Subject: Pick and place machine for our surface-mount lines

We make reflow ovens and board handling equipment, and sell complete lines through dealers. What we lack is our own pick and place machine for surface-mount boards. We expect to sell 300 a year.

Our typical customer builds boards of about 250 x 200 mm and wants 50,000 parts an hour on them. Boards run from 60 x 60 to 600 x 400 mm. Parts run from 0402 metric chips to packages 28 mm square and 5 mm high, placed within ±0.06 mm.

The machine stands between our own conveyors. They run at 900 ±20 mm above the floor, with the front rail fixed, and follow IPC-SMEMA-9851: only 5 mm of each board edge may be held. It may take 1.45 m of line between its neighbours, though controls may overhang in the aisle, and 2.5 m of depth ready to run. Loaded, it must stay below 2,300 kg.

It must take our electric tape feeders: 11.5 mm wide on a 12 mm pitch, 1.2 kg each, 24 V, with the pick point 113 mm above their seat. We need at least 100 of them on board. Customers load the next job's feeders away from the line. One person must then exchange a set of them without tools in two minutes, on floors that are uneven by 2 mm either way.

Sites have 400 V three-phase, 16 A, and air at 0.5 MPa. Opening any guard must stop all drives, and a power cut must not leave anything lowered onto a board.

Dealers do the servicing. They must be able to take off a placement head and put it back without realigning the machine.

Our purchase price should be below €70,000 without feeders.

# The design

**What the rate demands**

50,000 parts an hour is 13.9 a second. The board size, the feeder pitch and this rate settle most of the layout.

1. **Two heads of ten nozzles.** A nozzle drops 27 mm to the board. At 1 m/s with short ramps, down and up take 0.06 s, so ten placements take 0.6 s.
   - The nozzle pitch equals the feeder pitch, 12 mm, so ten neighbouring lanes can be picked in one stroke of 0.06 s.
   - One head would have 0.72 s for each ten parts, which leaves 0.06 s for travel. That fails.
   - Two heads reach about 46,000 an hour with six nozzles each, 54,000 with eight and 61,000 with ten, before settling and the short hops between placements. At 50,000, ten leaves about 0.25 s a cycle for these, or 0.028 s for each of nine hops.

2. **Two beams on one pair of rails.** Each head rides on a beam across the machine, one fed from the front and one from the rear. Each beam has 750 mm of travel and saddles 300 mm long. Separate rails end to end would need 2,100 mm instead of 1,440 and break the depth limit. The price of sharing is that the nozzle rows cannot come closer than 130 mm, where the buffers meet.

3. **Two short stages that join for a long board.** Two stages of 600 mm would leave 250 mm of the 1.45 m for entry and exit together, too little for a typical board to wait in each. Four conveyor sections of 316 mm on a 319 mm pitch fit.
   - Each middle section holds one typical board. In line, the two span 635 mm. A 600 mm board against the stopper still rests on the last 15 mm of the entry section, so the stages stay in line for it.
   - Each stage shifts 125 mm toward its own head, which shortens every trip by that much. For a board 200 mm deep, the mean trip is 175 mm at the front and 435 mm at the rear. The rear is longer because the fixed rail is at the front.
   - Neighbouring machines ask for boards and announce them by signal. Each end therefore has a 14-pole socket on a pillar: at the front for the entry, at the rear for the exit.

**Moving the beams and heads**

4. **Linear motors in Y.** Ball screws would need a separate pair for each beam. Linear motors let both beams share the magnet tracks.
   - A beam with its head is estimated at 53 kg. Two motors give 600 N continuous and 1,800 N peak.
   - 900 N gives 17 m/s². Over the front head's cycle of 1.07 s, with 0.41 s of acceleration and braking, the mean load is 900 x √(0.41/1.07) = 560 N. Hops and friction come on top, so the load over a whole job must be worked out, and the acceleration cut if it exceeds 600 N.
   - A 1 micron scale at each end keeps the beam square.

5. **A ball screw in X.** A linear motor would avoid the screw's heat growth but costs more, so the price aim decides. A 750 W servo at 3,000 rpm and 40 mm lead gives 2 m/s. With a 17 mm root and 952 mm between bearings, the 20 mm screw whirls at about 3,500 rpm. Running at 86% of that is above the usual limit of 80%, so X needs a thicker screw or a limit of 2,800 rpm, 1.87 m/s; full speed has to be tested. A 15 mm screw would whirl below running speed.

6. **A cast aluminium beam.** It is 1,200 x 110 x 90 mm in A356, with a 16 mm web and zigzag ribs. A head of about 10 kg at mid-span bends it by 98 x 1,099³ / (48 x 70,000 x 5.0 million) = 0.008 mm, twist aside. Milling eleven pockets 94 mm deep from solid makes no sense for 600 beams a year, so it is sand-cast.

7. **Steel Y supports with an arch.** The boards pass through an opening 690 mm wide. Above it, the 76.2 mm thick slab is still 70 mm high. The whole beam's 520 N there bends it by 520 x 690³ / (192 x 205,000 x 2.18 million) = 0.002 mm.

**Ten spindles at 12 mm**

8. **Own lift, shared turn.** Tubular linear motors 11.8 mm wide fit side by side, one for each nozzle. Turning motors are 26 mm wide and do not, so two belts each turn five spindles. The flanged pulleys are 15 mm across and would clash in one row, so odd and even spindles are driven at two heights.
   - Bearings of 11 mm leave 0.98 mm of wall between their seats.
   - A spring pushes each nozzle up with 0.07 N/mm x 25 mm = 1.75 N, against about 0.6 N of weight, so a power cut raises it.

9. **Looking at parts on the way.** A small camera slides 180 mm under the nozzles in about 0.19 s, within the mean front trip of 0.20 s; on shorter trips the head waits for it. Its prism arm lies between 911 and 921 mm above the floor. A 5 mm part on a raised nozzle clears it by 4 mm, and one already on the board by 3 mm. A fixed upward camera takes the large packages.

**Boards and feeders at one height**

10. **Clamping from below.** Lifted blades press each board edge up against a 5 mm lip. The top of any board therefore lies at 903 mm, whatever its thickness. That is also the pick height, so the feeders' seat is at 790 mm.

11. **Carts that do not locate the feeders.** Four carts carry 30 lanes each. Locating from the wheels would pass on every error in the floor. Instead, the feeder plate lies loose on its cart, and a cylinder in the dock lifts it 16 mm onto two pins and two pads.
    - A 63 mm bore at 0.45 MPa gives 1,400 N. The loaded plate weighs about 420 N, so 980 N hold it. While it rises it stands on one central rod, so an uneven load can tilt it until it meets the pins and pads. A guide that keeps it level isn't in the model yet and must be added.
    - One pin is diamond-shaped, so that small differences in bush spacing do not jam.

**Base, power and stopping**

12. **Welded steel base.** A solid mineral block of the same plan would weigh 1.32 m² x 0.51 m x 2,400 kg/m³ = 1.6 t and leave only 0.7 t of the mass limit for all the rest. Walls of 9.5 and 12.7 mm under an 18.6 mm ground table also leave room for the electrics.

13. **One safety chain.** Stop buttons, hood and cover switches, door keys and a loop through every feeder lane drop two contactors and inhibit the 48 V supply. Empty lanes take dummy feeders. The 8.8 kVA transformer draws 8,800 / (1.73 x 400) = 12.7 A.
   - The roof, the two upper side covers and the two conveyor guards are held by screws. With switches on the hoods alone, the drives would run on with one of these off. Each therefore has a two-channel switch 1 mm behind its sheet; the roof, which could be tilted up from either end, has two.
   - A pillar comes off only once its stop button or key is unplugged, which opens the chain too.

**Making**

- Base: laser-cut, welded, stress-relieved; then the table is ground, drilled and reamed.
- Y supports: flame-cut, ground, and drilled in one full-length jig.
- Beams: the rail holes are cut in the same set-up as the rail seat.
- Head plates and blocks, saddles, bearing blocks and feeder plates: milled 6061. The head plates, bearing blocks and feeder plates are anodised.
- Nozzles: turned 303 stainless.
- Covers and cart frames: sheet and plate, cut, folded, powder coated. Louvred covers are punched.
- Reel dividers: the small ones, 14,400 a year, are stamped; the large ones, 6,000 a year, are laser-cut.
- Bought: rails, screws, motors, bearings, cameras, controls, cable chains.

**Assembly and service**

1. Weld and finish the base; fit feet and electrics.
2. Mount the stages, then the entry and exit sections.
3. Bolt down the Y supports; fit rails and then magnets, one segment at a time.
4. Fit docks, chutes and fixed cameras.
5. Lower each beam onto its saddles; add screw drive, carriage and head, then the end stops of the Y axes.
6. Lay the cables in the base and on the beams. Eight lines reach each beam through one chain, and three go on to the head through another.
7. Fit lower covers, pillars and roof beams. Hang each beam's cable chain from its roof beam and connect the pillars and the roof beams' switches. Then fit hoods, the conveyor guards' switches, side covers and roof, and roll in the carts.

Once its leads and air line are unplugged, a head comes off with four M5 screws. It returns on two dowels with 0.03 mm of clearance.

**Check against the brief**

- 50,000 parts an hour: to be tested. The sum gives 61,000 without hops, settling and board changes, and assumes full pick-ups and suitable nozzles. It also leaves out waiting: the two boards come within 50 mm of each other in depth, while the nozzle rows must stay 130 mm apart. At 17 m/s², 0.028 s allows a hop of only 3 mm, so hops must overlap the strokes; a typical job has to be timed that way, with the waiting.
- ±0.06 mm: to be tested. A 5 K rise lengthens 850 mm of X screw by 0.05 mm, so the head camera must correct it.
- Part range: height met; vacuum grip to be tested.
- Boards: met, with 50 to 460 mm of rail width; the longest use the joined stages and the end of the entry section.
- Conveyor height: met, 898 mm, if the neighbours can be set to it. The carts let the machine's feet follow by only a few millimetres, so the buyer must be asked. Held edge: 5 mm nominal, to be tested. The lips' screw holes alone allow 0.2 mm more, so each lip must be set to a gauge.
- Line length: met, 1,280 mm without the overhanging controls. Depth: met, 2,264 mm over the reel racks.
- Mass: not yet shown. The estimate is 2,030 kg with 55 feeders and about 2,100 kg with all 120 lanes filled. That leaves 200 kg for reels and errors, so a loaded machine must be weighed.
- Feeders: met, 120 lanes.
- Exchange time and uneven floor: to be tested. The plate passes 5 mm below the pins, but the plug must also find its socket, and an unevenly loaded plate must find its pins.
- 400 V, 16 A: met in running, at 12.7 A; the transformer's switch-on surge is to be tested. Air: to be tested. Regulating to 0.45 MPa leaves only 0.05 MPa for losses with all ejectors on.
- Guards: met for the machine's own electric drives, missed for the cart clamps and the feeders' motors. The hoods, the feeder lanes and each screwed cover that closes off the beams, heads or conveyors stop the drives through the same chain. The cover switches add wiring and some cost. The clamps' valves stay as they are, so a moving clamp finishes its stroke; valves that block its air lines are needed. The docks keep feeding the feeders 24 V, so the safety relay must cut that too.
- Power cut: springs raise the nozzles; to be tested.
- Head exchange: to be tested. The dowels are 40 mm apart and 175 mm above the tips, so their clearance can shift the tips by 0.03 x 175 / 40 = 0.13 mm. They must stand further apart, or the head camera must measure the shift.
- Price: not costed; the parts list must be priced against the €70,000. The X screws, welded base and shared turning motors serve it.

Weak spots I accept:
- Five nozzles share each turning motor.
- Nozzles are changed by hand, and so are the loose support pins before a width change.
- The two outermost lanes at each end are out of reach of one or two nozzles.

Still open: the X stop rings will not absorb a driven runaway at full speed. Buffers sized for the moving head and screw must replace them.

design.py (build123d, millimetres) builds the pieces and their assembly, and ends with product, the parts list, where each made piece names the folder of its shop programs. Its other words: bodies: what moves as one, the first standing still; joins: how the copies of a body hold; joints: a tree, each at 0 in the pose drawn; stops: copies that meet at the end of a range; loops: pins that close a linkage; couples: gears, screws, belts and cables; followers: pushed along until they touch; springs: their two ends; cables: drawn only; order: each copy with the way it comes from, and how far; show: about six seconds of the product at work; yearly: how many are made in a year; spec: the ratings, loads, sizes and flows of such a product; drives: what moves each axis; tools: tool points with their payload; tolerances: datums, sizes and fits that matter, by piece. Part 1 of 7:

FILE: design.py
"""The rear half is the front half turned by 180 degrees. Each piece is drawn about the origin of its unit
the machine, a cart, a beam or head (on the nozzle row), a conveyor section, or a ball screw drive."""

import math
from collections import defaultdict
from contextlib import contextmanager
from dataclasses import dataclass, replace
from functools import cache
from itertools import product as pairs

from build123d import *


# ---------------------------------------------------------------- sizes

# Stock sheet, plate and tube
SKIN, GAUGE, STOUT = 1.52, 2.28, 3.04
PLATE_5, PLATE_6, PLATE_8, PLATE_10, PLATE_13, PLATE_16, PLATE_19, SLAB = 4.76, 6.35, 7.94, 9.53, 12.7, 15.88, 19.05, 76.2
TUBE_W, TUBE_H, TUBE_WALL, TUBE_R = 50.8, 25.4, 5, 6

# Body
HALF_X, HALF_Y, TOP_Z = 627, 843.5, 1445
SKIRT_Z, SEAM_Z, SEAM_GAP = 130, 628, 2
BAY_X = 440
PILLAR_X = (BAY_X + HALF_X) / 2
PILLAR_Y, CHEEK_Y, WING_Y = 435, 757, 652
CAP_R, CAP_Z = 16, 1410
LOUVRE_L, LOUVRE_W, LOUVRE_H, LOUVRE_PITCH = 70, 14, 5, 25
ROOF_X = 450
GUARD_Z, MOUTH_Y, MOUTH_Z, BLUE_Z = 662, 345, 862, 920
HATCH_Y, HATCH_Z, HATCH_OUT = (-471, -254), (342, 516), 13
DOOR_Y, DOOR_Z = (65, 600), (271, 551)
AIR_DOOR_X, AIR_DOOR_Z = (-586, -462), (263, 524)
FOOT_X, FOOT_Y, FOOT_D = 495, 620, 160

# Welded base
BASE_X, BASE_Y, INNER_X, CORE_Y = HALF_X - 2 * SKIN, HALF_Y - SKIN, BAY_X + SKIN, 400
FLOOR_Z, TABLE_Z, TABLE_T = 140, 650, 18.6
WALL_Z = (FLOOR_Z + PLATE_13, TABLE_Z - TABLE_T)
WALL_Y = BASE_Y - PLATE_10
RISER_HOLE, DOCK_HOLE, SECTION_HOLE, CABLE_HOLE_D = (500, -760), (0, -330), (-60, -60), 44
BAY_FAN_AT, EARTH_Y, EARTH_TURN, LUG_T, LUG_L = (0, 300), -812, 25, 2, 20

# Hood
HOOD_X, HOOD_TOP, HOOD_BACK, CREASE_Z, LIP_Z, HOOD_LOW = 437, 1432, -476, 1112, 988, 968
WINDOW_X, WINDOW_Z, PANE_T = 388, (1155, 1382), 5
HOOD_SLOPE = math.degrees(math.atan2(HALF_Y - CHEEK_Y, CREASE_Z - LIP_Z))
HINGE_X, HINGE_Y, HINGE_Z, HOOD_OPEN = 230, -468, 1438, 60
STRUT_X, STRUT_FOOT, STRUT_HEAD = 428, (-560, 1393), (-768, 1368)  # gas spring pivots
SHOULDER_L, SHOULDER_HEAD_D, HOOD_STOP_Z, HOOD_STOP_D = 16, 13, 1362, 12.7
HOOD_HANDLE = (92, 42, 9.525, 14)  # length, height, bar, bend
HOOD_RAIL_Y = (-522.1, -484)  # the bar that carries the hinges
ROOF_BEAM_Y = -PILLAR_Y - TUBE_W / 2
ROOF_ARM_X, ROOF_ARM_L = HALF_X - 12, 150  # under each pillar's cap, beside its side wall

# Console
PANEL_X, PANEL_Z, PANEL_OUT = (447, 612), (1083, 1311), 12
BUTTON_X, BUTTON_Z, STOP_AT, KEY_AT = (484, 525.5, 567), (1175, 1129), (572, 1233), (484, 1233)
BUTTON_HOLE = 22.3  # IEC 60947-5-1, 22 mm
ISOLATOR_AT, GROMMET_AT, GAUGE_AT, LOCK_AT = (572, 713), (487, 699), (-571, 682), (-538, 1130)
CONSOLE_FAN_AT, VENT_FAN_AT = (PILLAR_X, 992), (-PILLAR_X, 1020)
HOLSTER_X, HOLSTER_Z = (486, 573), 787
SHELF_X, SHELF_Y, SHELF_Z = (420, 812), -1008, 1030
MONITOR_X, MONITOR_Z, MONITOR_SIZE, MONITOR_Y, VESA_Z = 639, 1478, (360, 278), (-904, -848), 1510
POST_X, POST_W, POST_D, POST_WALL, POST_R, POST_TOP = 527, 88.9, 63.5, 3, 4, 1615
POST_Y = MONITOR_Y[1] + PLATE_5 + POST_D / 2
LAMP_X, LAMP_Z, LAMP_STUD_L, TOWER_AT = 515, POST_TOP + PLATE_10, 10, (-400, -330)
CORD_HOLE_D, USB_HOLE_D, CAP_HOLE_D, POST_HOLE_D, BOX_HOLE_D, ROOF_HOLE_D, LID_HOLE_D = 14, 19, 24, 18, 26, 11, 7.5  # cable ways
CORD_HOLE, SHELF_HOLE, KEYBOARD_AT, MOUSE_AT = (PILLAR_X, 1063), (545, -866), (520, -947), (722, -925)
CAP_HOLE = (POST_X, POST_Y + 8)
STATION_X, STATION_Y, STATION_Z = (-618, -479), -1000, (750, 815, 911)
STATION_RAIL_Y, STATION_HALF, STATION_LANES = (-970, -893), 48, 5

# Carts
CART_X, CART_HALF, CART_Z, CART_FRONT, CART_WAIST, CART_BACK = 218, 212, 75, -1035, -775, -450
CART_SIDE = CART_HALF - GAUGE - PLATE_6
DECK_Z, DECK_Y, NOSE_Y, NOSE_Z = 752, (-870, -490), -730, 678  # the nose meets the dock
CASTOR_X, CASTOR_Y = 183, (-1005, -490)
WHEEL_D, WHEEL_TRAIL = 52, 10
POST_IN, POST_FRONT, POST_BACK, POST_Z, ARM_Z = 170, -1075, -995, (558, 998), 716
GRIP_Z, CART_HANDLE = 912, (114, 42, 14.287, 22)  # length, height, bar, bend
RACK_HALF, RACK_FRONT, RACK_Z = 157, -1132, (305, 555, 735)
RACK_BARS, RACK_RODS = [(-850, 480), (-900, 330)], [(-1124, 552), (-1110, 575), (-980, 716)]  # 185 between the last two, for 178 reels (EIA-481)
UPPER_TROUGH, LOWER_TROUGH = (-935, 540, 92), (-880, 312, 140)  # back, bottom, radius; the lower one takes 178 reels of wide tape
REEL_PITCH, REEL_DIVIDERS, LARGE_PITCH, LARGE_DIVIDERS = 24, 12, 52, 5
BIN_HALF, BIN_Y, BIN_TOP, BIN_FLANGE, BIN_GRIP = 148, (-1030, -472), 285, 45, (82, 36, 215)  # grip: width, height, level
LANE_PITCH, LANES, LANE_W, LANE_DEEP = 12, 30, 5, 5
BANK_HALF, BANK_Y, BANK_Z, BANK_T, BANK_EAR = 180, (NOSE_Y, -455), 790, 22, 205  # feeder plate as clamped
BANK_LOW, BANK_PIN_Z, LIP_T, CATCH_Y = BANK_Z - BANK_T, BANK_Z + 15, 13, (4, 9)  # the lip and groove that a feeder's hook snaps under
BANK_LIFT, BANK_FLOAT = BANK_LOW - DECK_Z, 2.25
STRIP_Z, STRIP_LEAD_X, NOSE_HOLE_Z = (814, 819), 120, 728  # the feeders' contacts
FEEDER_NOSE, FEEDER_TAIL, PICK_Z = -410, -876, 903

# Docks
DOCK_Y, DOCK_Z = -CORE_Y - PLATE_19, (560, 732)
JAW_Z, JAW_ROOT, DATUM_H = (600, 634, 738, 850), -480, 3  # heights: root, lower arm's two edges, top
DATUM_X, PIN_Y, PAD_Y, DOCK_PIN_D, DOCK_BUSH_D = 193, -510, -700, 8, 12
DIAMOND_D, DIAMOND_LAND, DIAMOND_WAIST = 7.9, 2, 6
PLUG_AT, SOCKET_L = (75, 695), 30
CLAMP_Y, CLAMP_STROKE, CLAMP_RESERVE, CLAMP_SIDE, CLAMP_TOP = -620, 37, 3, 77, 727
BRIDGE_Y, BRIDGE_Z, BRIDGE_HOLE_X = (-683.5, -557), (640, 712), 75
GUIDE_Z, GUIDE_PLAY, LINE_X, LINE_Z = 700, 1.15, 10, (662, 672, 682)
CHUTE_HALF, CHUTE_MOUTH, CHUTE_KNEE, CHUTE_L, CHUTE_ANGLE, CHUTE_CHEEK = 182, 143, 650, 385, 26, 40
BAY_POST_Y = -CHEEK_Y + SKIN + 3

# Y axes
SUPPORT_X, SUPPORT_Y, SUPPORT_Z, ARCH_Z = 538, 780, 1000, 930
SUPPORT_BOLT_Y, SUPPORT_WINDOW = (-700, -480, 480, 700), 92
SPACER_L = 20
GUARD_X = SUPPORT_X + SLAB + SPACER_L + SKIN
Y_RAIL_X, Y_RAIL_L, TRACK_X, RAIL_PITCH = 549.5, 1440, 594.2, 60
TRACK_SEGMENTS, TRACK_PITCH, TRACK_GAP = 4, 360, 0.5  # the magnet track is sold in lengths of whole pole pairs, a little short of their pitch
Y_SEAT_POSITION = 0.3  # the zone of each tapped hole under the rail and the magnets
PICK_Y, Y_RANGE, BUFFER_D, BUFFER_L = -430, (-20, 730), 50, 35
SADDLE_X, SADDLE_Y, SADDLE_HALF, SADDLE_Z, Y_BLOCK_Y = (524, 618), -120, 150, (1040, 1060), 105

# Beams and X axes
BEAM_HALF, BEAM_Y, BEAM_Z, BEAM_WEB, BEAM_FLANGE, BEAM_DECK, BEAM_BAY = 600, (-210, -100), (1060, 1150), 16, 12, 20, 104
X_RAIL_Z, X_RAIL_L, X_BLOCK_X, X_TRAVEL, HEAD_X = (1075, 1135), 1020, 50, 425, 134
X_SEAT_POSITION = 0.15  # the zone of each tapped hole under the rails
X_SCREW_Y, X_SCREW_X, X_LEAD = -145, 405, 40
TRAY_Y, TRAY_Z, TRAY_STEP = -265, (1130, 1183, 1225), 42
LOOM_X, CHAIN_R, CHAIN_H, Y_CHAIN_W, X_CHAIN_W, X_CHAIN_LANE, X_CHAIN_MOUTH, CHAIN_SHELF_Y = -592, 75, 24, 50, 28, 19, -60, 200
CARRIAGE_HALF, CARRIAGE_Y, CARRIAGE_Z = 88, (-72, -60), (1056, 1238)

# Ball screw drives
AXIS_Z, NUT_L, NUT_D, RING_L = 42, 60, 36, 10
BLOCK_HALF, BLOCK_H, FIXED_L, FLOAT_L, SEAT_D, JOURNAL_D, BEARING_W = 35, 68, 30, 20, 32, 15, 9
K5 = 0.003  # on the radius of a bearing's journal
CAP_X = FIXED_L + 0.2  # the fixed pair stands proud, so that its cap clamps it
MOUNT_X, SERVO_SIDE, PILOT_D = (42, 85, 97), 80, 70.05

# Heads
NOZZLES, NOZZLE_PITCH, TIP_Z, Z_STROKE = 10, 12, 930, 30
HEAD_Y, HEAD_HALF, HEAD_FRONT, HEAD_TOP = -50, 70, 18, 1200
SPINDLE_Z, MOTOR_DECK_Z, STATOR_Z, STATOR_Y = (964, 990), (1008, 1018), (1082, 1172), (-18, 14)
HOLDER_Z, COUPLER_Z, SPLINE_NUT_D = (942, 962), (1063, 1077), 7
LUG_Y, LUG_Z, LUG_PIN_D, STATOR_SHELF_T, STATOR_ARM_X = -29, 1139, 2, 24, (66, 76)
PULLEY_D, PULLEY_FLANGE_D, PULLEY_W, PULLEY_Z, TURN_BELT_T = 10.72, 15, 8, (990.5, 999.5), 1.38  # GT2: 20 teeth at their roots, the belt over its teeth
IDLER_D, IDLER_Y, RETURN_X, TURN_MOTOR_AT = 12, -14.2, -38, (54, -34.3)
TURN_FLAT, TURN_SLACK = 3.2, 2  # the flat that drives a pulley, and the travel of a motor for tension
SCAN_TRAVEL, SCAN_Y, SCAN_RAIL_Y, SCAN_Z, SLIDER_Z, SLIDER_HALF, PRISM_Z = 90, (-110, -18), (-100, -28), 956, (948 - PLATE_5, 948), 15, (911, 921)
SCAN_MID = sum(SCAN_RAIL_Y) / 2
OPTICS_HALF, OPTICS_Y, LIGHT_Z, LINE_CAMERA_L = 12, (SCAN_MID - 24, SCAN_MID + 24), sum(PRISM_Z) / 2, 22
PRISM_SEAT_W = 8.15  # the 8 mm prism and its glue
COIL_LEAD_X = (OPTICS_HALF + SLIDER_HALF) / 2  # the scan coil's lead runs under the slider, beside the optics
BOX_HALF, BOX_Y, BOX_TOP = 114, (-190, -54), 1328
PCB_SIZE, PCB_AT, PCB_T, PCB_INSET, STANDOFF_L = (150, 50), (0, -98), 1.6, 5, 8
PCB_IN, PCB_OUT = (-62, 0), (18, -16)  # the plugs of the driver's and the valves' cables
VALVE_PLUGS, VALVE_PLUG_PITCH = 3, 30

# Conveyor
BOARD_Z, BOARD_RANGE, BOARD_SET, THIN_BOARD = 898, (50, 460), 200, 0.4
SECTION_PITCH, SECTION_HALF, SIDE_HALF, FIXED_Y, END_Y = 319, 153, 158, -230, 254
LEAD_IN, LIP_W, LIP_RAMP = (10, 3), 5, (12, 15)  # IPC-SMEMA-9851: length and depth; the edge that is held; length and angle
RISER_W, RISER_H, STAGE_RAIL_X, STAGE_RAIL_L, STAGE_BLOCK_Y, STAGE_TRAVEL = 31.75, 57, 126, 520, 100, 125
STAGE_SCREW_X, STAGE_LEAD, STEPPER_LEAD = 64, 10, 4
BED_Z = TABLE_Z + RISER_H + 28
SIDE_Z = (BED_Z + PLATE_10, PICK_Z)
SHAFT_X, SHAFT_Z, SHAFT_D, WIDTH_SCREW_Z = 125, 774, 12, 824
ROLLER_X, ROLLER_D, FLAT_BELT_T, DRIVE_AT, DRIVE_D = 150, 13, 1, (-128, 866), 20
ROLLER_Z = BOARD_Z - FLAT_BELT_T - ROLLER_D / 2
SENSOR_AT, STOPPER_AT, STOPPER_STROKE = (-60, 878), (107, -211), 15
PUSH_Z, PUSH_SIZE, PUSH_STROKE, PUSH_SHAFT_Y, PUSH_GRID, PUSH_PIN_Y, PUSH_PIN_D = 800, (190, 456), 35, 120, 40, -205, 9.525
BLADE_HALF, BLADE_Y, BLADE_STROKE, BLADE_STUDS_AT = 114, 3.4, 6, [(-106, 850), (0, 880), (106, 850)]
STORE_AT, STORE_Z, NEST_DEEP, PART_CAMERA_AT = (420, -340), (880, 892), 2, (-350, -340)
BED_HOLE, SIDE_HOLE = (-103, 45), (-116, 825)  # the way of the rear belt motor's lead

# Colours
WHITE, BLUE, DARK, BLACK, GREY = "#e6e4e0 paint", "#5b84c4 paint", "#3a3238 paint", "#17151a paint", "#77787d paint"

# ---------------------------------------------------------------- sketches and features

CUT = Mode.SUBTRACT
BOTH = (-1, 1)
WAYS = {"+X": (1, 0, 0), "-X": (-1, 0, 0), "+Y": (0, 1, 0), "-Y": (0, -1, 0), "+Z": (0, 0, 1), "-Z": (0, 0, -1)}


def row(count, pitch, middle=0):
    return [middle + (k - (count - 1) / 2) * pitch for k in range(count)]


def span(half, middle=0):
    return middle - half, middle + half


def grid(us, vs):
    return list(pairs(us, vs))


def staggered(count, rows, pitch, rise, middle):
    """Slot centres: every second row is one shorter and lies in the gaps."""
    return [(u, v) for k, v in enumerate(row(rows, rise, middle[1])) for u in row(count - k % 2, pitch, middle[0])]


def spot(axis, along, u, v):
    """The point at (u, v) in the plane across an axis: (y, z), (x, z) or (x, y)."""
    return {"X": (along, u, v), "Y": (u, along, v), "Z": (u, v, along)}[axis]


def aimed(way, along, u, v):
    """A place whose z points the given way."""
    return Location(Plane(spot(way[1], along, u, v), x_dir=(0, 1, 0) if way[1] == "X" else (1, 0, 0), z_dir=WAYS[way]))


def outline(*corners, r=0):
    """A polygon with corners of radius r; a corner (u, v, radius) has its own."""
    with BuildSketch() as sketch:
        Polygon(*[corner[:2] for corner in corners], align=None)
        for u, v, radius in [(*corner, r)[:3] for corner in corners]:
            if radius:
                fillet(sketch.vertices().sort_by_distance((u, v, 0))[0], radius)
    return sketch.sketch


def rect(us, vs, r=0):
    return outline((us[0], vs[0]), (us[1], vs[0]), (us[1], vs[1]), (us[0], vs[1]), r=r)


def discs(d, centres):
    with BuildSketch() as sketch:
        with Locations(*centres):
            Circle(d / 2)
    return sketch.sketch


def slots(length, width, centres, angle=0):
    with BuildSketch() as sketch:
        with Locations(*centres):
            SlotOverall(length, width, rotation=angle)
    return sketch.sketch


def tiles(length, width, centres):
    with BuildSketch() as sketch:
        with Locations(*centres):
            Rectangle(length, width)
    return sketch.sketch


def hexagon(across_flats):
    with BuildSketch() as sketch:
        RegularPolygon(across_flats / 2, 6, major_radius=False)
    return sketch.sketch


def folded(t, *path):
    """The section of a bent sheet that lies to the left of the path; inside radius t, or a corner's own."""
    points = [Vector(corner[:2]) for corner in path]
    lefts = [Vector(0, 0, 1).cross(b - a).normalized() for a, b in zip(points, points[1:])]
    near, far = [], []
    for corner, point, before, after in zip(path, points, [lefts[0], *lefts], [*lefts, lefts[-1]]):
        turn, inside = before.cross(after).Z, (*corner, t)[2]
        radii = (0, 0) if abs(turn) < 1e-9 else (inside + t, inside) if turn > 0 else (inside, inside + t)
        other = point + (before + after) * (t / (1 + before.dot(after)))
        near.append((point.X, point.Y, radii[0]))
        far.append((other.X, other.Y, radii[1]))
    return outline(*near, *far[::-1])


def belt_loop(t, wheels):
    """A belt round wheels (u, v, radius), anticlockwise; one of negative radius bears on its back."""
    with BuildSketch() as sketch:
        for grown, mode in ((t, Mode.ADD), (0, CUT)):
            circles = [(Vector(u, v), r + grown - t * (r < 0)) for u, v, r in wheels]
            runs = []
            for (a, ra), (b, rb) in zip(circles, circles[1:] + circles[:1]):
                out = (b - a).normalized().rotate(Axis.Z, -math.degrees(math.acos((ra - rb) / (b - a).length)))
                runs.append((a + out * ra, b + out * rb))
            with BuildLine():
                for (start, end), (following, _) in zip(runs, runs[1:] + runs[:1]):
                    Line(start, end)
                    TangentArc(end, following, tangent=end - start)
            make_face(mode=mode)
    return sketch.sketch


def prism(axis, ends, sketch, mode=Mode.ADD):
    """Extrude a sketch between two places along an axis."""
    plane = {"X": Plane.YZ.offset(min(ends)), "Y": Plane.XZ.offset(-min(ends)), "Z": Plane.XY.offset(min(ends))}[axis]
    extrude(plane * sketch, amount=max(ends) - min(ends), dir=WAYS["+" + axis], mode=mode)


def block(xs, ys, zs, mode=Mode.ADD):
    with Locations((sum(xs) / 2, sum(ys) / 2, sum(zs) / 2)):
        Box(abs(xs[1] - xs[0]), abs(ys[1] - ys[0]), abs(zs[1] - zs[0]), mode=mode)


def rod(axis, ends, d, *centres, mode=Mode.ADD):
    prism(axis, ends, discs(d, centres or [(0, 0)]), mode)


def bore(axis, ends, d, *centres):
    rod(axis, ends, d, *centres, mode=CUT)


def turned(*profile, axis="Z", at=(0, 0), mode=Mode.ADD):
    """Revolve a profile of (radius, place along the axis)."""
    with Locations(aimed("+" + axis, 0, *at)):
        add(Solid.revolve((Plane.XZ * outline(*profile)).face(), 360, Axis.Z), mode=mode)


def lead_in(side, face, d, *centres, size=0.5):
    """Chamfer the mouths of bores in a face that looks toward this side."""
    with Locations(*[aimed(side, face, *at) for at in centres]):
        turned((0, 0), (d / 2 + size, 0), (d / 2, -size), (0, -size), mode=CUT)


def tube(axis, ends, us, vs, wall=TUBE_WALL, r=TUBE_R):
    prism(axis, ends, rect(us, vs, r))
    prism(axis, ends, rect((us[0] + wall, us[1] - wall), (vs[0] + wall, vs[1] - wall), r - wall), CUT)


def bow_handle(length, height, d, bend_r):
    """A U of round bar in the XZ plane, standing on z = 0."""
    with BuildLine(Plane.XZ) as path:
        FilletPolyline((-length / 2, 0), (-length / 2, height), (length / 2, height), (length / 2, 0), radius=bend_r)
    sweep(discs(d, [(-length / 2, 0)]), path.line)


def louvres(side, centres):
    """Press louvres outward from the side wall at x = side * HALF_X, open downward."""
    def hood(drop):
        l, w = LOUVRE_L / 2, LOUVRE_W / 2
        foot = [(-l, -w, -drop), (l, -w, -drop), (l, w, -drop), (-l, w, -drop)]
        ridge = [(LOUVRE_H - l, -w, LOUVRE_H - drop), (l - LOUVRE_H, -w, LOUVRE_H - drop)]
        sides = [foot, [*foot[:2], *ridge[::-1]], [*foot[2:], *ridge], [foot[1], foot[2], ridge[1]], [foot[3], foot[0], ridge[0]]]
        return Solid(Shell([Face(Wire.make_polygon(corners)) for corners in sides])).fix()

    with Locations(*[Plane((side * HALF_X, y, z), x_dir=(0, side, 0), z_dir=(side, 0, 0)).location for y, z in centres]):
        add(hood(0))
        add(hood(SKIN), mode=CUT)


# ---------------------------------------------------------------- screws

PITCH = {2: 0.4, 3: 0.5, 4: 0.7, 5: 0.8, 6: 1, 8: 1.25, 10: 1.5, 12: 1.75, 20: 2.5}
CLEARANCE = {2: 2.4, 3: 3.4, 4: 4.5, 5: 5.5, 6: 6.6, 8: 9, 10: 11, 12: 13.5}
COUNTERBORE = {2: 4.3, 3: 6.2, 4: 7.8, 5: 9.5, 6: 11, 8: 14}
TAP_DRILL = {2: 1.6, 3: 2.5, 4: 3.3, 5: 4.2, 6: 5, 8: 6.8, 10: 8.5, 12: 10.2, 20: 17.5}
CAP_HEAD = {2: (3.8, 1.5), 3: (5.5, 2.5), 4: (7, 3), 5: (8.5, 4), 6: (10, 5), 8: (13, 6), 10: (16, 8), 12: (18, 10)}  # ISO 4762: head, key
BUTTON_HEAD = {3: (5.7, 2), 4: (7.6, 2.5), 5: (9.5, 3), 6: (10.5, 4)}  # ISO 7380: head, key
NUT = {3: (5.5, 2.4), 4: (7, 3.2), 5: (8, 4.7), 10: (16, 8.4), 20: (30, 18)}  # ISO 4032: flats, height
WASHER_T = 0.8  # ISO 7089, M4
POINT = math.tan(math.radians(31))  # height of a 118 degree drill point over its radius


@dataclass(frozen=True)
class Screws:
    """A pattern of like screws. Each place is the face under a head, with the shank along -z; grip is what it clamps.

    Those on the beams, heads and conveyors go in with medium threadlocker.
    """

    d: int
    length: int
    grip: float
    places: tuple
    head: str = "Cap"
    sunk: float = 0
    nut: bool = False
    hole: float = 0  # the clearance hole, where a bought part has another than ISO 273 medium

    def at(self, *moves):
        return replace(self, places=tuple(move * place for move in moves for place in self.places))


def screws(d, length, grip, side, face, centres, **more):
    """Screws that go in from one side of a face."""
    return Screws(d, length, grip, tuple(aimed(side, face, u, v) for u, v in centres), **more)


@dataclass(frozen=True)
class Dowels:
    """A pattern of like pins. Each place is on the joint's face; the pin is pressed in along -z, and stands out so far along +z."""

    d: int
    length: int
    proud: float
    places: tuple

    def at(self, *moves):
        return replace(self, places=tuple(move * place for move in moves for place in self.places))


def dowels(d, length, proud, side, face, centres):
    """Pins that stand out of one side of a face."""
    return Dowels(d, length, proud, tuple(aimed(side, face, u, v) for u, v in centres))


def press_d(d):
    return round(d - 0.02, 2)


def slip_d(d):
    return round(d + 0.03, 2)


def drilled(d, depth):
    """A hole from z = 0 down, with the drill's point."""
    turned((0, 0), (d / 2, 0), (d / 2, -depth), (0, -depth - POINT * d / 2), mode=CUT)


def press_holes(*patterns, depth=None):
    for s in patterns:
        with Locations(*s.places):
            drilled(press_d(s.d), depth or s.length - s.proud + 1)


def slip_holes(*patterns, depth=None):
    for s in patterns:
        with Locations(*[place * Rot(X=180) for place in s.places]):
            drilled(slip_d(s.d), depth or s.proud + 1)


def clear(*patterns):
    """Clearance holes and counterbores."""
    for s in patterns:
        r, big = (s.hole or CLEARANCE[s.d]) / 2, COUNTERBORE.get(s.d, 0) / 2
        mouth = [(r, 0), (big, 0), (big, s.sunk), (0, s.sunk)] if s.sunk else [(r, 0), (0, 0)]
        with Locations(*s.places):
            turned((0, -s.grip), (r, -s.grip), *mouth, mode=CUT)


def thread_depth(s):
    return math.ceil(s.length - s.grip + 2 * PITCH[s.d])


def tap(*patterns, depth=None):
    """Tapped holes, drilled three pitches deeper than the thread."""
    for s in patterns:
        end, core = -s.grip - (depth or thread_depth(s)), TAP_DRILL[s.d] / 2
        floor = end - 3 * PITCH[s.d]
        with Locations(*s.places):
            turned((0, -s.grip), (s.d / 2, -s.grip), (s.d / 2, end), (core, end), (core, floor), (0, floor - core * POINT), mode=CUT)


def thread(male, d, start, end, pitch=None):
    return {"male": male, "d": d, "pitch": pitch or PITCH[d], "from": list(start), "to": list(end)}


def rail_seat(face, pins, position, *patterns):
    """A seat's tolerances: its face, its first and last datum pin, and from these the position of each tapped hole."""
    def within(place, depth):
        return [round(v, 3) for v in (place * Pos(Z=-depth)).position]

    return {"datums": [list(face), *[within(place, 3) for place in (pins[0], pins[-1])]],
            "features": [{"at": within(place, s.grip + 3), "d": s.d, "position": position} for s in patterns for place in s.places]}


def tapped(*patterns):
    """The threads of a bought unit that these screws go into."""
    ends = [(s.d, (place * Pos(Z=-s.grip)).position, (place * Pos(Z=-s.grip - thread_depth(s))).position) for s in patterns for place in s.places]
    return [thread(False, *entry) for entry in ends]


# ---------------------------------------------------------------- the list of pieces

PIECES = {}
STEEL, SHEET, STAINLESS, ALLOY, SOFT_ALLOY = "mild steel S235", "steel DC01", "stainless steel 304", "aluminium 6061-T6", "aluminium 5052-H32"


def listed(name, entry):
    def register(make):
        PIECES[name] = entry
        once = cache(make)
        once.piece = name
        return once

    return register


def made(name, material, finish, **more):
    return listed(name, {"folder": name.lower().replace(" ", "_").replace("-", "_"), "material": material, "finish": finish, **more})


def bought(name, article, finish, material, grams, **more):
    return listed(name, {"bought": article, "finish": finish, "material": material, "grams": grams, **more})


def standard(name, article, **more):
    return listed(name, {"bought": article, **more})


@cache
def make_screw(head, d, length):
    across, key = (CAP_HEAD if head == "Cap" else BUTTON_HEAD)[d]
    r, high = across / 2, d if head == "Cap" else 0.55 * d
    crown = [(r, high)] if head == "Cap" else [(r, 0.15 * high), (0.8 * r, 0.65 * high), (0.65 * key, high)]
    with BuildPart() as part:
        turned((0, -length), (d / 2, -length), (d / 2, 0), (r, 0), *crown, (0, high))
        prism("Z", (0.45 * high, high), hexagon(key), CUT)
    return part.part


@cache
def make_nut(d):
    flats, high = NUT[d]
    with BuildPart() as part:
        prism("Z", (0, high), hexagon(flats))
        bore("Z", (0, high), d)
    return part.part


@cache
def make_dowel(d, length):
    r, edge = d / 2, d / 10
    with BuildPart() as part:
        turned((0, 0), (r - edge, 0), (r, edge), (r, length - edge), (r - edge, length), (0, length))
    return part.part


def thin_nut(d, flats):
    with BuildPart() as part:
        prism("Z", (0, d / 2), hexagon(flats))
        bore("Z", (0, d / 2), d)
    return part.part


@standard("Thin nut M8x1", "ISO4035 M8x1")
def make_thin_nut_8():
    return thin_nut(8, 13)


@standard("Thin nut M12x1", "ISO4035 M12x1")
def make_thin_nut_12():
    return thin_nut(12, 18)


@standard("Washer M4", "ISO7089 M4")
def make_washer():
    with BuildPart() as part:
        turned((2.15, 0), (4.5, 0), (4.5, WASHER_T), (2.15, WASHER_T))
    return part.part


@standard("Set screw M3x6", "ISO4026 M3x6")
def make_set_screw():
    with BuildPart() as part:
        turned((0, -6), (1.15, -6), (1.5, -5.65), (1.5, 0), (0, 0))
        prism("Z", (-2, 0), hexagon(1.5), CUT)
    return part.part


# ---------------------------------------------------------------- places and screw patterns

HERE = Location()
HALVES = (HERE, Rot(Z=180))
UNDER_TOP = TOP_Z - SKIN
ROOF_BEAM_LOW = UNDER_TOP - TUBE_H


def on_front(at, out=0):
    """A place on the front of a pillar, with z toward the operator."""
    return aimed("-Y", -HALF_Y - out, *at)


def square(side):
    return grid(span(side / 2), span(side / 2))


# Covers
CORNER_FRONT_SCREWS = screws(5, 10, SKIN, "-Y", -HALF_Y, grid(span(73, PILLAR_X), (162, 608)), head="Button")
CORNER_SIDE_SCREWS = screws(5, 12, 2 * SKIN, "+X", HALF_X, grid(span(690), (319, 565)), head="Button")
DOOR_SCREWS = screws(5, 12, 2 * SKIN, "+X", HALF_X, grid((DOOR_Y[0] + 15, DOOR_Y[1] - 15), (DOOR_Z[0] + 14, DOOR_Z[1] - 14)), head="Button")
AIR_DOOR_SCREWS = screws(5, 10, 2 * SKIN, "-Y", -HALF_Y - SKIN, grid([AIR_DOOR_X[1] - 9], (300, 487)), head="Button")
BAY_PANEL_SCREWS = screws(5, 10, SKIN, "-Y", -CORE_Y - SKIN, grid(span(345), (190, 530)), head="Button")
PILLAR_SCREWS = screws(8, 20, PLATE_5, "+Z", TABLE_Z + PLATE_5, grid(span(50, PILLAR_X), [-796]))
EARTH_SCREW = screws(4, 6, LUG_T, "+Z", TABLE_Z + PLATE_5 + LUG_T, [(PILLAR_X, EARTH_Y)])
CAP_SCREWS = screws(5, 8, SKIN, "+Z", TOP_Z, grid(span(55, PILLAR_X), [-PILLAR_Y - 13]), head="Button")
ROOF_ARMS = [Pos(X=x) for x in span(ROOF_ARM_X)]
ROOF_ARM_SCREW = screws(5, 10, SKIN, "+Z", TOP_Z, [(0, ROOF_BEAM_Y - ROOF_ARM_L + 10)], head="Button")
BLUE_TOP_SCREWS = screws(5, 8, SKIN, "+Z", TOP_Z, grid(span(55, PILLAR_X), span(PILLAR_Y - 13)), head="Button")
ROOF_SCREWS = screws(5, 8, SKIN, "+Z", TOP_Z, grid(row(3, 400), span(PILLAR_Y - 13)), head="Button")
GUARD_SCREWS = screws(5, 30, SPACER_L + SKIN, "+X", GUARD_X, grid(span(400), (690, 880)), head="Button")
GUARD_EDGE_SCREWS = [screws(3, 4, 0, way, side * (PILLAR_Y - 4), grid([HALF_X + 2], row(3, 63, 750)), head="Button") for side, way in zip(BOTH, ("-Y", "+Y"))]
BLUE_SIDE_SCREWS = screws(5, 30, SPACER_L + SKIN, "+X", GUARD_X, grid(span(400), [945]), head="Button")
TO_LEFT = Pos(X=-2 * PILLAR_X)
CONSOLE_LOUVRES = grid([-760], row(14, LOUVRE_PITCH, 942)) + grid([-580], row(5, LOUVRE_PITCH, 1054.5))
VENT_LOUVRES = grid((-760, -580), row(9, LOUVRE_PITCH, 1040))
BLUE_LOUVRES = grid(row(4, 190), row(5, LOUVRE_PITCH, 1075))

# Cover switches, each 1 mm behind its sheet: the conveyor guard's in the Y support, the blue cover's and the roof's on plates on the roof beam
PLATE_EYE, BLUE_PLATE_X, ROOF_PLATE_Z = 18, 604, ROOF_BEAM_LOW + 9
GUARD_EYE, BLUE_EYE, ROOF_EYE = (-370, 800), (-418, ROOF_BEAM_LOW - PLATE_EYE), (300, ROOF_BEAM_Y + TUBE_W + PLATE_EYE)
GUARD_SWITCH, BLUE_SWITCH = aimed("+X", GUARD_X - SKIN - 3, *GUARD_EYE), aimed("+X", HALF_X - SKIN - 3, *BLUE_EYE)
ROOF_SWITCH = aimed("+Z", UNDER_TOP - 3, *ROOF_EYE)

# Hood
HINGES = [Pos(x, HINGE_Y, HINGE_Z) for x in span(HINGE_X)]
HINGE_FRAME_SCREWS = screws(5, 10, 3, "-Y", ROOF_BEAM_Y - 3 - HINGE_Y, grid(span(18), [-11]), head="Button")
HINGE_HOOD_SCREWS = screws(5, 14, 3 + SKIN, "+Z", HOOD_TOP + 3 - HINGE_Z, grid(span(18), [-27]), head="Button")
ROOF_BEAM_SCREWS = screws(4, 5, 0, "-Y", ROOF_BEAM_Y, grid(row(4, 195), [1433]), head="Button")
PANE_HOLES = grid(span(128) + span(412), (1138, 1397)) + grid(span(412), [1269])
PANE_SCREWS = screws(4, 12, SKIN + PANE_T + WASHER_T, "-Y", -HALF_Y, PANE_HOLES, head="Button", nut=True)
ON_SLOPE = Pos(0, -HALF_Y, CREASE_Z) * Rot(X=90 + HOOD_SLOPE)  # y runs up the slope, z outward

# Console
PANEL_SCREWS = screws(4, 10, 2 * SKIN, "-Y", -HALF_Y - SKIN, grid(span(55, sum(PANEL_X) / 2), [PANEL_Z[1] - 8]), head="Button", nut=True)
SHELF_SCREWS = screws(5, 14, PLATE_5 + SKIN, "-Y", -HALF_Y - PLATE_5, grid(span(68, PILLAR_X), [1066]), head="Button")
FAN_SCREWS = screws(4, 10, SKIN, "+Z", 0, square(105), head="Button")
LINE_SOCKET_AT, LINE_SOCKET_D, LINE_SOCKET_L = (-487, 680), 26, 28
LINE_SOCKET_SCREWS = screws(3, 8, 2 + SKIN, "+Z", 2, square(24.6), head="Button", nut=True)
HOLSTER_SCREWS = screws(4, 6, SKIN, "-Z", -SKIN, grid([0], (30, 115)), head="Button")
VESA_SCREWS = screws(4, 12, PLATE_5, "+Y", MONITOR_Y[1] + PLATE_5, grid(span(50, MONITOR_X), span(50, VESA_Z)), head="Button")  # VESA 100
POST_SCREWS = screws(5, 12, PLATE_5 + SKIN, "+Z", TOP_Z + PLATE_5, grid(span(58, POST_X), (-810, -765)), head="Button")
TOWER_SCREWS = screws(4, 12, 5 + SKIN, "+Z", 5, square(50), head="Button", nut=True)
STATION_MID = sum(STATION_X) / 2
STATION_HOLE = (STATION_MID, 860)
STATION_TOP_SCREWS = screws(5, 12, STOUT + SKIN, "-Y", -HALF_Y - STOUT, grid(span(55, STATION_MID), [936]), head="Button", nut=True)
STATION_LOW_SCREWS = screws(5, 10, 2 * SKIN, "-Y", -HALF_Y - SKIN, grid(span(55, STATION_MID), [730]), head="Button", nut=True)
STATION_RAIL_SCREWS = screws(3, 16, 12, "+Z", STATION_Z[2] + 12, grid(span(38, STATION_MID), span(22, sum(STATION_RAIL_Y) / 2)), sunk=10)
STATION_FACE_SCREWS = screws(3, 4, 0, "-Y", STATION_Y, grid(span(45, STATION_MID), [836]), head="Button")
ON_STATION = Pos(STATION_MID, STATION_RAIL_Y[1] - BANK_Y[1], STATION_Z[2] + BANK_T - BANK_Z)  # from a cart's feeder plate to the station's rail

# Carts and docks
CARTS = [Pos(X=x) for x in span(CART_X)]
RACK_SCREWS = screws(6, 16, PLATE_6, "+X", CART_SIDE + PLATE_6, RACK_BARS, head="Button")
RACK_SCREWS_LEFT = screws(6, 16, PLATE_6, "-X", -CART_SIDE - PLATE_6, RACK_BARS, head="Button")
RACK_SIDE_SCREWS = [screws(4, 4, 0, way, side * RACK_HALF, [(-1014, 377), (-953, 318), (-919, 424)], head="Button") for side, way in zip(BOTH, ("-X", "+X"))]
CART_GUIDE_HOLES = grid((-850, -805), [736])
CASTOR_AT = grid(span(CASTOR_X), CASTOR_Y)
BANK_STUDS = screws(6, 10, 0, "-Z", BANK_LOW, grid(span(156), (PAD_Y, PIN_Y)))
BANK_STOP_DOWELS = dowels(6, 16, 8, "+Y", BANK_Y[1], grid(span(156), [BANK_LOW + 9]))
STOP_HOLE_AT, STOP_SLOT_AT = ((place.position.X, place.position.Z) for place in BANK_STOP_DOWELS.places)
STOP_SLOT_L = 7  # one dowel places the stop; the other stands in a slot and only levels it
LANE_X = row(LANES, LANE_PITCH)
RIVET_HOLE = 4.3  # 4.1 under the powder coat
BACK_RIVETS = grid(span(131), (101, 189)) + grid(span(113), [245])
FRONT_RIVETS = BACK_RIVETS + grid(span(40), [101])
DOCK_SCREWS = screws(10, 30, PLATE_19, "-Y", DOCK_Y, grid((-380, -100, 100, 380), [612]))
CLAMP_SCREWS = screws(8, 20, PLATE_6, "-Z", BRIDGE_Z[0], grid(span(30), span(30, CLAMP_Y)))
CHUTE_SCREWS = screws(5, 12, SKIN, "-Y", DOCK_Y - SKIN, grid(span(120), [722]), head="Button")
DOCK_WALLS = [Pos(INNER_X, -588), Pos(-INNER_X, -588) * Rot(Z=180)]
DOCK_WALL_SCREWS = screws(6, 12, STOUT, "+Z", TABLE_Z + STOUT, grid([21], span(130)))


def stop_screws(apart):
    """Those of a feeder stop on its plate, and those of the contact strip on the stop."""
    return (screws(5, 14, 4, "+Y", BANK_Y[1] + 4, grid(span(apart), [BANK_LOW + 9]), sunk=PLATE_10 - 4),
            screws(3, 6, 2, "+Z", STRIP_Z[0] + 2, grid(span(apart - LANE_PITCH), [BANK_Y[1] + PLATE_10 / 2]), sunk=3))


BANK_STOP_SCREWS, STRIP_SCREWS = stop_screws(108)
STATION_STOP_SCREWS, STATION_STRIP_SCREWS = stop_screws(30)

# Profile rails, drawn along x on z = 0: rail width and height, block width, length and height, hole pattern
GUIDE_25, GUIDE_15, GUIDE_7 = (23, 22, 48, 84, 40, 35, 35), (15, 15, 34, 61, 28, 26, 26), (7, 4.8, 17, 22.5, 8, 8, 12)
# The Y and X rails are ordered in one length, with their holes in a zone of 0.3 from end to end
Y_RAIL_SCREWS = screws(6, 25, 13, "+Z", 13, grid(row(24, RAIL_PITCH), [0]), sunk=9, hole=7)  # HGR25R: hole 7, counterbore 11 x 9
X_RAIL_SCREWS = screws(4, 16, 9.5, "+Z", 9.5, grid(row(17, RAIL_PITCH), [0]), sunk=5.5)  # HGR15R: hole 4.5
STAGE_RAIL_SCREWS = screws(4, 16, 9.5, "+Z", 9.5, grid(row(9, RAIL_PITCH), [0]), sunk=5.5)
SCAN_RAIL_HOLES = screws(2, 6, 2.4, "+Z", 2.4, grid(row(13, 15), [0]), sunk=2.4)  # MGN7
SCAN_RAIL_SCREWS = replace(SCAN_RAIL_HOLES, places=SCAN_RAIL_HOLES.places[1::2])
Y_RAIL_PINS = dowels(6, 16, 5, "+Z", 0, grid(row(6, 4 * RAIL_PITCH), [-GUIDE_25[0] / 2 - 3]))  # the rail is pushed against them as it is screwed down
STAGE_RAIL_PINS = dowels(4, 12, 4, "+Z", 0, grid(row(3, 3.5 * RAIL_PITCH), [GUIDE_15[0] / 2 + 2]))


def block_screws(guide, d, length, grip, sunk=0):
    return screws(d, length, grip, "+Z", guide[4] + grip, grid(span(guide[5] / 2), span(guide[6] / 2)), sunk=sunk)


Y_BLOCK_SCREWS = block_screws(GUIDE_25, 6, 20, 13, sunk=7)
X_BLOCK_SCREWS = block_screws(GUIDE_15, 4, 12, 7.5, sunk=4.5)
STAGE_BLOCK_SCREWS = block_screws(GUIDE_15, 4, 14, PLATE_10)
SCAN_BLOCK_SCREWS = block_screws(GUIDE_7, 2, 6, PLATE_5 - 1, sunk=1)

# Y axes
SUPPORT_MID = SUPPORT_X + SLAB / 2
SUPPORT_SCREWS = screws(12, 60, 44, "+Z", TABLE_Z + 44, grid([SUPPORT_MID], SUPPORT_BOLT_Y))
SUPPORT_DOWELS = dowels(12, 30, 12, "+Z", TABLE_Z, grid([SUPPORT_MID], span(590)))
Y_RAIL = Pos(Y_RAIL_X, 0, SUPPORT_Z) * Rot(Z=90)
Y_TRACKS = [Pos(TRACK_X, y, SUPPORT_Z) * Rot(Z=90) for y in row(TRACK_SEGMENTS, TRACK_PITCH)]
TRACK_SCREWS = screws(4, 10, 3.5, "+Z", 3.5, grid(row(3, TRACK_PITCH / 3), [0]), sunk=4.5)
END_STOP_Y = PICK_Y + Y_RANGE[0] + SADDLE_Y - SADDLE_HALF - BUFFER_L
END_STOPS = [Pos(SUPPORT_MID, END_STOP_Y, SUPPORT_Z), Pos(SUPPORT_MID, -END_STOP_Y, SUPPORT_Z) * Rot(Z=180)]
END_STOP_SCREWS = screws(8, 35, 20, "+Z", 20, grid(span(15), [-TUBE_H / 2]), sunk=55)  # class 12.9
BUFFER_Z = sum(SADDLE_Z) / 2
SADDLES = [Pos(Y=SADDLE_Y), Pos(Y=SADDLE_Y) * Rot(Z=180)]
Y_BLOCKS = [Pos(Y=y) * Y_RAIL for y in span(Y_BLOCK_Y)]
COIL_SCREWS = screws(5, 25, 14, "+Z", SADDLE_Z[0] + 14, grid([606], row(4, 84)), sunk=6)
READER_SCREWS = screws(3, 20, 14, "+Z", SADDLE_Z[0] + 14, grid([530], span(10)), sunk=6)
BEAM_SCREWS = screws(8, 25, 11, "+Z", BEAM_Z[0] + 11, grid(span(574) + span(552), (-185, -140)), sunk=BEAM_Z[1] - BEAM_Z[0] - 11)
BEAM_DOWEL = dowels(8, 20, 8, "+Z", SADDLE_Z[1], [(563, 0)])

# Ball screw drives: x runs toward the motor from the fixed block's inner face, the blocks stand on z = 0
FIXED_SCREWS = screws(6, 40, 28, "+Z", 28, grid([FIXED_L / 2], span(27)), sunk=BLOCK_H - 28)
FLOAT_SCREWS = screws(6, 40, 28, "+Z", 28, grid([-FLOAT_L / 2], span(27)), sunk=BLOCK_H - 28)
MOUNT_SCREWS = screws(6, 25, 12, "+Z", 12, grid((52, 70), span(28)))
FIXED_DOWELS, FLOAT_DOWELS, MOUNT_DOWELS = (dowels(6, 16, 8, "+Z", 0, grid([x], span(12))) for x in (FIXED_L / 2, -FLOAT_L / 2, 61))
BEARING_CAP_SCREWS = screws(4, 14, PLATE_6, "+X", CAP_X + PLATE_6, grid(span(14), span(18, AXIS_Z)))
FLOAT_CAP = Pos(X=CAP_X - FLOAT_L) * Rot(Z=180)
SERVO_SCREWS = screws(5, 16, 8, "+X", MOUNT_X[2] + 8, grid(span(31.8), span(31.8, AXIS_Z)))  # 80 flange, PCD 90
BALL_NUT_SCREWS = screws(5, 20, 10, "-X", -NUT_L, grid(span(16.3), span(16.3, AXIS_Z)))
X_GAP, STAGE_GAP = (2 * travel + NUT_L + 2 * RING_L for travel in (X_TRAVEL, STAGE_TRAVEL))
X_DRIVE = Pos(X_SCREW_X, X_SCREW_Y, BEAM_Z[1])
STAGE_DRIVE = Pos(STAGE_SCREW_X, -STAGE_GAP / 2, TABLE_Z) * Rot(Z=-90)
HEAD_NUT, STAGE_NUT = X_DRIVE * Pos(X=-X_TRAVEL - RING_L), STAGE_DRIVE * Pos(X=-STAGE_TRAVEL - RING_L)
BRACKET_X = (10 - NUT_L, -10)


def drive_feet(gap):
    return FIXED_SCREWS, MOUNT_SCREWS, FLOAT_SCREWS.at(Pos(X=-gap))


def drive_dowels(gap):
    """They hold both bearings and the motor on one line."""
    return FIXED_DOWELS, MOUNT_DOWELS, FLOAT_DOWELS.at(Pos(X=-gap))


# Beams and heads
X_RAILS = [aimed("+Y", BEAM_Y[1], 0, z) for z in X_RAIL_Z]
X_BLOCKS = [rail * Pos(X=x) for rail in X_RAILS for x in span(X_BLOCK_X)]
X_RAIL_PINS = dowels(4, 12, 4, "+Y", BEAM_Y[1], grid(row(5, 3.5 * RAIL_PITCH), [z - side * (GUIDE_15[0] / 2 + 2) for z, side in zip(X_RAIL_Z, BOTH)]))
TRAY_SCREWS = screws(4, 10, SKIN, "-Y", BEAM_Y[0] - SKIN, grid(row(4, 3 * BEAM_BAY), [BEAM_Z[1] - BEAM_FLANGE / 2]), head="Button")
CHAIN_SCREWS = screws(4, 6, 3, "+Z", 3, grid([-20], span(6)), head="Button")  # a chain leaves its end bracket along x
CHAIN_BOLTS = replace(CHAIN_SCREWS, length=10, grip=3 + SKIN, nut=True)
CHAIN_SHELF_Z, X_CHAIN_Y, TRAY_FLOOR = ROOF_BEAM_LOW - 2 * CHAIN_R - CHAIN_H, BEAM_Y[0] - X_CHAIN_LANE, TRAY_Z[0] + SKIN
Y_CHAIN_FIXED = Pos(LOOM_X, 20 - PILLAR_Y, ROOF_BEAM_LOW) * Rot(Z=90) * Rot(X=180)
Y_CHAIN_MOVING = Pos(LOOM_X, BEAM_Y[0] + 60, CHAIN_SHELF_Z) * Rot(Z=90)
X_CHAIN_FIXED, X_CHAIN_MOVING = (Pos(X_CHAIN_MOUTH, X_CHAIN_Y, z) for z in (TRAY_FLOOR, TRAY_FLOOR + 2 * CHAIN_R))
CHAIN_SHELF_SCREWS = screws(5, 12, STOUT, "+Z", BEAM_Z[1] + STOUT, grid([LOOM_X + 2], (-200, -120)))
ARM_SCREWS, LEAD_GUARD_SCREWS = (screws(4, 6, STOUT, way, side * (BOX_HALF + STOUT), grid((-165, -125), [1260]), head="Button") for side, way in zip(BOTH, ("-X", "+X")))
BRACKET_MID = HEAD_NUT.position.X + sum(BRACKET_X) / 2

HEAD_BRACKET_SCREWS = screws(5, 16, 6, "+Y", CARRIAGE_Y[0] + 6, grid(span(10, BRACKET_MID), (1170, 1220)), sunk=6)
HEAD_SCREWS = screws(5, 20, 10, "+Y", HEAD_Y, grid(span(79), (1110, 1188)))
HEAD_DOWELS, DOWEL_PRESS_D, DOWEL_SLIP_D = grid(span(20), [1105]), press_d(6), slip_d(6)
ROW_HALF, STATOR_SHELF_Z = NOZZLES * NOZZLE_PITCH / 2, (LUG_Z - STATOR_SHELF_T, LUG_Z)
SPINDLE_SCREWS = screws(5, 16, 4.5, "-Y", HEAD_Y - 4.5, grid(span(56), [SPINDLE_Z[1] - 7]), sunk=5.5)
MOTOR_DECK_SCREWS = screws(4, 14, 5.5, "-Y", HEAD_Y - 5.5, grid(span(25), [sum(MOTOR_DECK_Z) / 2]), sunk=4.5)
STATOR_SHELF_SCREWS = screws(5, 16, 4.5, "-Y", HEAD_Y - 4.5, grid(span(56), [STATOR_SHELF_Z[0] + 8]), sunk=5.5)
SPINDLE_DOWELS, STATOR_SHELF_DOWELS = (dowels(6, 16, 7, "+Y", HEAD_Y, grid(span(28), [z])) for z in (sum(SPINDLE_Z) / 2, STATOR_SHELF_Z[0] + 7))
EJECTOR_SCREWS = screws(4, 16, 8, "+Y", STATOR_Y[1] + 8, grid(span(sum(STATOR_ARM_X) / 2), [sum(STATOR_SHELF_Z) / 2]))
NOZZLE_X = row(NOZZLES, NOZZLE_PITCH)
SPINDLES = [Pos(X=x) for x in NOZZLE_X]
STATOR_SCREW = screws(3, 14, 8, "+Z", LUG_Z + 8, [(0, LUG_Y)])
LUG_PINS = dowels(LUG_PIN_D, 3, 3, "-Z", LUG_Z, grid([0], span(6.5, LUG_Y)))
TURN_MOTORS = [Pos(*TURN_MOTOR_AT), Pos(-TURN_MOTOR_AT[0], TURN_MOTOR_AT[1]) * Rot(Z=90)]  # of the lower and the upper belt
TURN_MOTOR_SCREWS = screws(3, 10, 6, "-Z", MOTOR_DECK_Z[1] - 6, [(-9.5, -9.5), (9.5, 9.5)], sunk=4)
TURN_FIXINGS = [(place.position.X, place.position.Y) for place in TURN_MOTOR_SCREWS.at(*TURN_MOTORS).places]
IDLERS = [grid([x + NOZZLE_PITCH for x in NOZZLE_X[level::2][:-1]], [IDLER_Y]) for level in (0, 1)]
LOW_IDLER_STUDS = screws(3, 5, 0, "+Z", SPINDLE_Z[1], [*IDLERS[0], (RETURN_X, TURN_MOTOR_AT[1])])  # the last is the return pulley's
HIGH_IDLER_STUDS = screws(3, 5, 0, "-Z", MOTOR_DECK_Z[0], [*IDLERS[1], (-RETURN_X, TURN_MOTOR_AT[1])])
CAMERA_SCREWS = screws(3, 25, 20, "+X", HEAD_HALF + 20, grid(span(11), [sum(SPINDLE_Z) / 2]), sunk=6)
SCAN_FRAME_SCREWS = screws(4, 10, 3.5, "-Z", SPINDLE_Z[0] - 3.5, grid(span(56), [-41]), sunk=4.5)
SCAN_RAILS = [aimed("-Z", SCAN_Z, 0, y) for y in SCAN_RAIL_Y]
OPTICS_SCREWS = screws(3, 20, 16, "-Z", SLIDER_Z[0] - 16, [(8, SCAN_MID - 18), (-8, SCAN_MID + 18)], sunk=17)
LINE_CAMERA_SCREWS = screws(3, 20, 15, "-Y", OPTICS_Y[0] - 15, grid([0], (925, 936)), sunk=7)
BOX_FLOOR = CARRIAGE_Z[1] + STOUT
BOX_SCREWS = screws(4, 10, STOUT, "+Z", BOX_FLOOR, grid(span(35), [sum(CARRIAGE_Y) / 2]) + [(BRACKET_MID, -160)], head="Button")
LID_SCREWS = [screws(3, 6, SKIN, side, y, grid(row(3, 95), [1250]), head="Button") for side, y in zip(("-Y", "+Y"), BOX_Y)]
DRIVER_SCREWS = screws(3, 6, 3, "+Z", BOX_FLOOR + 3, grid((-38, 101), [-156]), head="Button")
PCB_HOLES = grid(span(PCB_SIZE[0] / 2 - PCB_INSET), span(PCB_SIZE[1] / 2 - PCB_INSET))
PCB = Pos(*PCB_AT, BOX_FLOOR + STANDOFF_L)
VALVE_PLUG_X = row(VALVE_PLUGS, VALVE_PLUG_PITCH, PCB_OUT[0])
PCB_SCREWS = screws(3, 6, PCB_T, "+Z", PCB_T, PCB_HOLES)
STANDOFF_STUDS = screws(3, 3, 0, "+Z", -STANDOFF_L, PCB_HOLES)

# Conveyor sections; a side's own y = 0 is the face that guides the board
SECTION_X = row(4, SECTION_PITCH)
STAGES, FEEDS = [Pos(X=x) for x in SECTION_X[1:3]], [Pos(X=x) for x in SECTION_X[::3]]
STAGE_RAILS = [Pos(x, 0, TABLE_Z + RISER_H) * Rot(Z=90) for x in span(STAGE_RAIL_X)]
STAGE_BLOCKS = [rail * Pos(X=x) for rail in STAGE_RAILS for x in span(STAGE_BLOCK_Y)]
RISER_SCREWS = screws(6, 60, 46, "+Z", 46 - RISER_H, grid(span(30) + span(150), [0]), sunk=RISER_H - 46)
RISER_DOWELS = dowels(6, 16, 8, "+Z", -RISER_H, grid(span(210), [0]))
STAGE_BRACKET_SCREWS = screws(6, 20, PLATE_10, "+Z", SIDE_Z[0] - TABLE_Z, grid([sum(BRACKET_X) / 2], span(27)))
LEG_AT = grid(span(90), span(180))
LEG_SCREWS = screws(8, 110, SIDE_Z[0] - TABLE_Z, "+Z", SIDE_Z[0], LEG_AT)
FIXED_SIDE_SCREWS = screws(5, 20, PLATE_10, "-Z", BED_Z, grid(span(142) + span(112), [-PLATE_10 / 2]))
END_SCREWS = screws(5, 20, PLATE_10, "-Z", BED_Z, grid(span(85), [END_Y + PLATE_10 / 2]))
SHAFTS = grid(span(SHAFT_X), [SHAFT_Z])
SHAFT_FRONT_SCREWS = screws(6, 20, PLATE_10, "-Y", -PLATE_10, SHAFTS)
SHAFT_END_SCREWS = screws(6, 20, PLATE_10, "+Y", END_Y + PLATE_10, SHAFTS)
BUSHING_SCREWS = screws(4, 12, 6, "+Z", 6, grid(span(16), [0]))  # LMH12
LEAD_NUT_SCREWS = screws(3, 10, 3.5, "+Z", 3.5, grid(span(8), [0]))
NEMA_17_SCREWS = screws(3, 14, PLATE_10, "+Z", PLATE_10, square(31))
NEMA_14_SCREWS = screws(3, 10, 6, "+Z", 6, [(-13, -13), (13, 13)], sunk=PLATE_10 - 6)
WIDTH_MOTOR, WIDTH_NUT = aimed("+Y", -PLATE_10, SHAFT_X, WIDTH_SCREW_Z), aimed("-Y", 0, SHAFT_X, WIDTH_SCREW_Z)
WIDTH_BUSHINGS = [aimed("-Y", 0, *at) for at in SHAFTS]
PUSH_MOTOR, PUSH_NUT = Pos(Z=BED_Z), aimed("-Z", PUSH_Z, 0, 0)
PUSH_SHAFTS = grid([0], span(PUSH_SHAFT_Y))
PUSH_BUSHINGS = [aimed("-Z", PUSH_Z, *at) for at in PUSH_SHAFTS]
PUSH_SHAFT_SCREWS = screws(6, 20, PLATE_10, "-Z", BED_Z, PUSH_SHAFTS)
PUSH_PINS = screws(4, 6, 0, "+Z", PUSH_Z + PLATE_8, grid(row(3, 2 * PUSH_GRID), [PUSH_PIN_Y]))
STOPPER_SCREWS = screws(3, 16, PLATE_10, "-Z", BED_Z, grid([STOPPER_AT[0]], span(6, STOPPER_AT[1])), head="Button")  # low heads, which pass over the stage's servo
STORE_FOOT_SCREWS = screws(6, 14, STOUT, "+Z", TABLE_Z + STOUT, grid(span(50), [0]))
STORE_SCREWS = screws(3, 10, 6, "+Z", STORE_Z[0] + 6, grid(span(62), [0]), sunk=6)
PART_CAMERA_SCREWS = screws(5, 14, 5, "+Z", TABLE_Z + 5, grid(span(20), span(39)))


def side_fittings(facing):
    """Motor place and screws of a conveyor side whose board face looks toward +y (1) or -y (-1)."""
    way = "+Y" if facing > 0 else "-Y"
    motor = aimed(way, -facing * PLATE_10, *DRIVE_AT)
    rollers = screws(4, 7, 0, way, 0, grid(span(ROLLER_X), [ROLLER_Z]))
    ledge = screws(3, 10, STOUT, way, facing * STOUT, grid(span(BLADE_HALF + 8), [BOARD_Z - FLAT_BELT_T - PLATE_8 / 2]), head="Button")
    lip = screws(3, 8, SKIN, "+Z", SIDE_Z[1] + SKIN, grid(span(110), [-facing * PLATE_10 / 2]), head="Button")
    return motor, rollers, ledge, lip


def blade_studs(facing):
    return screws(3, 5, 0, "+Y" if facing > 0 else "-Y", 0, BLADE_STUDS_AT)


# Electrics on the base's floor: middle, size, screw
CABINETS = {
    "transformer": ((-140, 200), (340, 220, 300), 8),
    "controller": ((190, 200), (240, 300, 300), 6),
    "amplifier": ((-240, -220), (140, 220, 260), 6),
    "supply": ((60, -220), (90, 220, 140), 5),
    "stepper driver": ((170, -220), (90, 220, 200), 5),
    "contactor": ((280, -290), (55, 70, 95), 4),
    "safety relay": ((280, -70), (45, 100, 115), 4),
    "regulator": ((-PILLAR_X, -740), (60, 80, 200), 5),
    "breakers": ((PILLAR_X, 740), (110, 80, 200), 5),
    "terminals": ((PILLAR_X, 240), (140, 50, 70), 5),
    "earth bar": ((PILLAR_X, 420), (140, 30, 30), 6),
}
SECOND_COPY = {"amplifier": Pos(X=165), "contactor": Pos(Y=100)}


def cabinet_screws(kind):
    _, (length, width, _), d = CABINETS[kind]
    across = span(length / 2 - 15) if length > 100 else [0]
    return screws(d, 14, 3, "+Z", 3, grid(across, span(width / 2 + d + 2)))


def cabinet_places(kind):
    first = Pos(*CABINETS[kind][0], WALL_Z[0])
    return [first, SECOND_COPY[kind] * first] if kind in SECOND_COPY else [first]
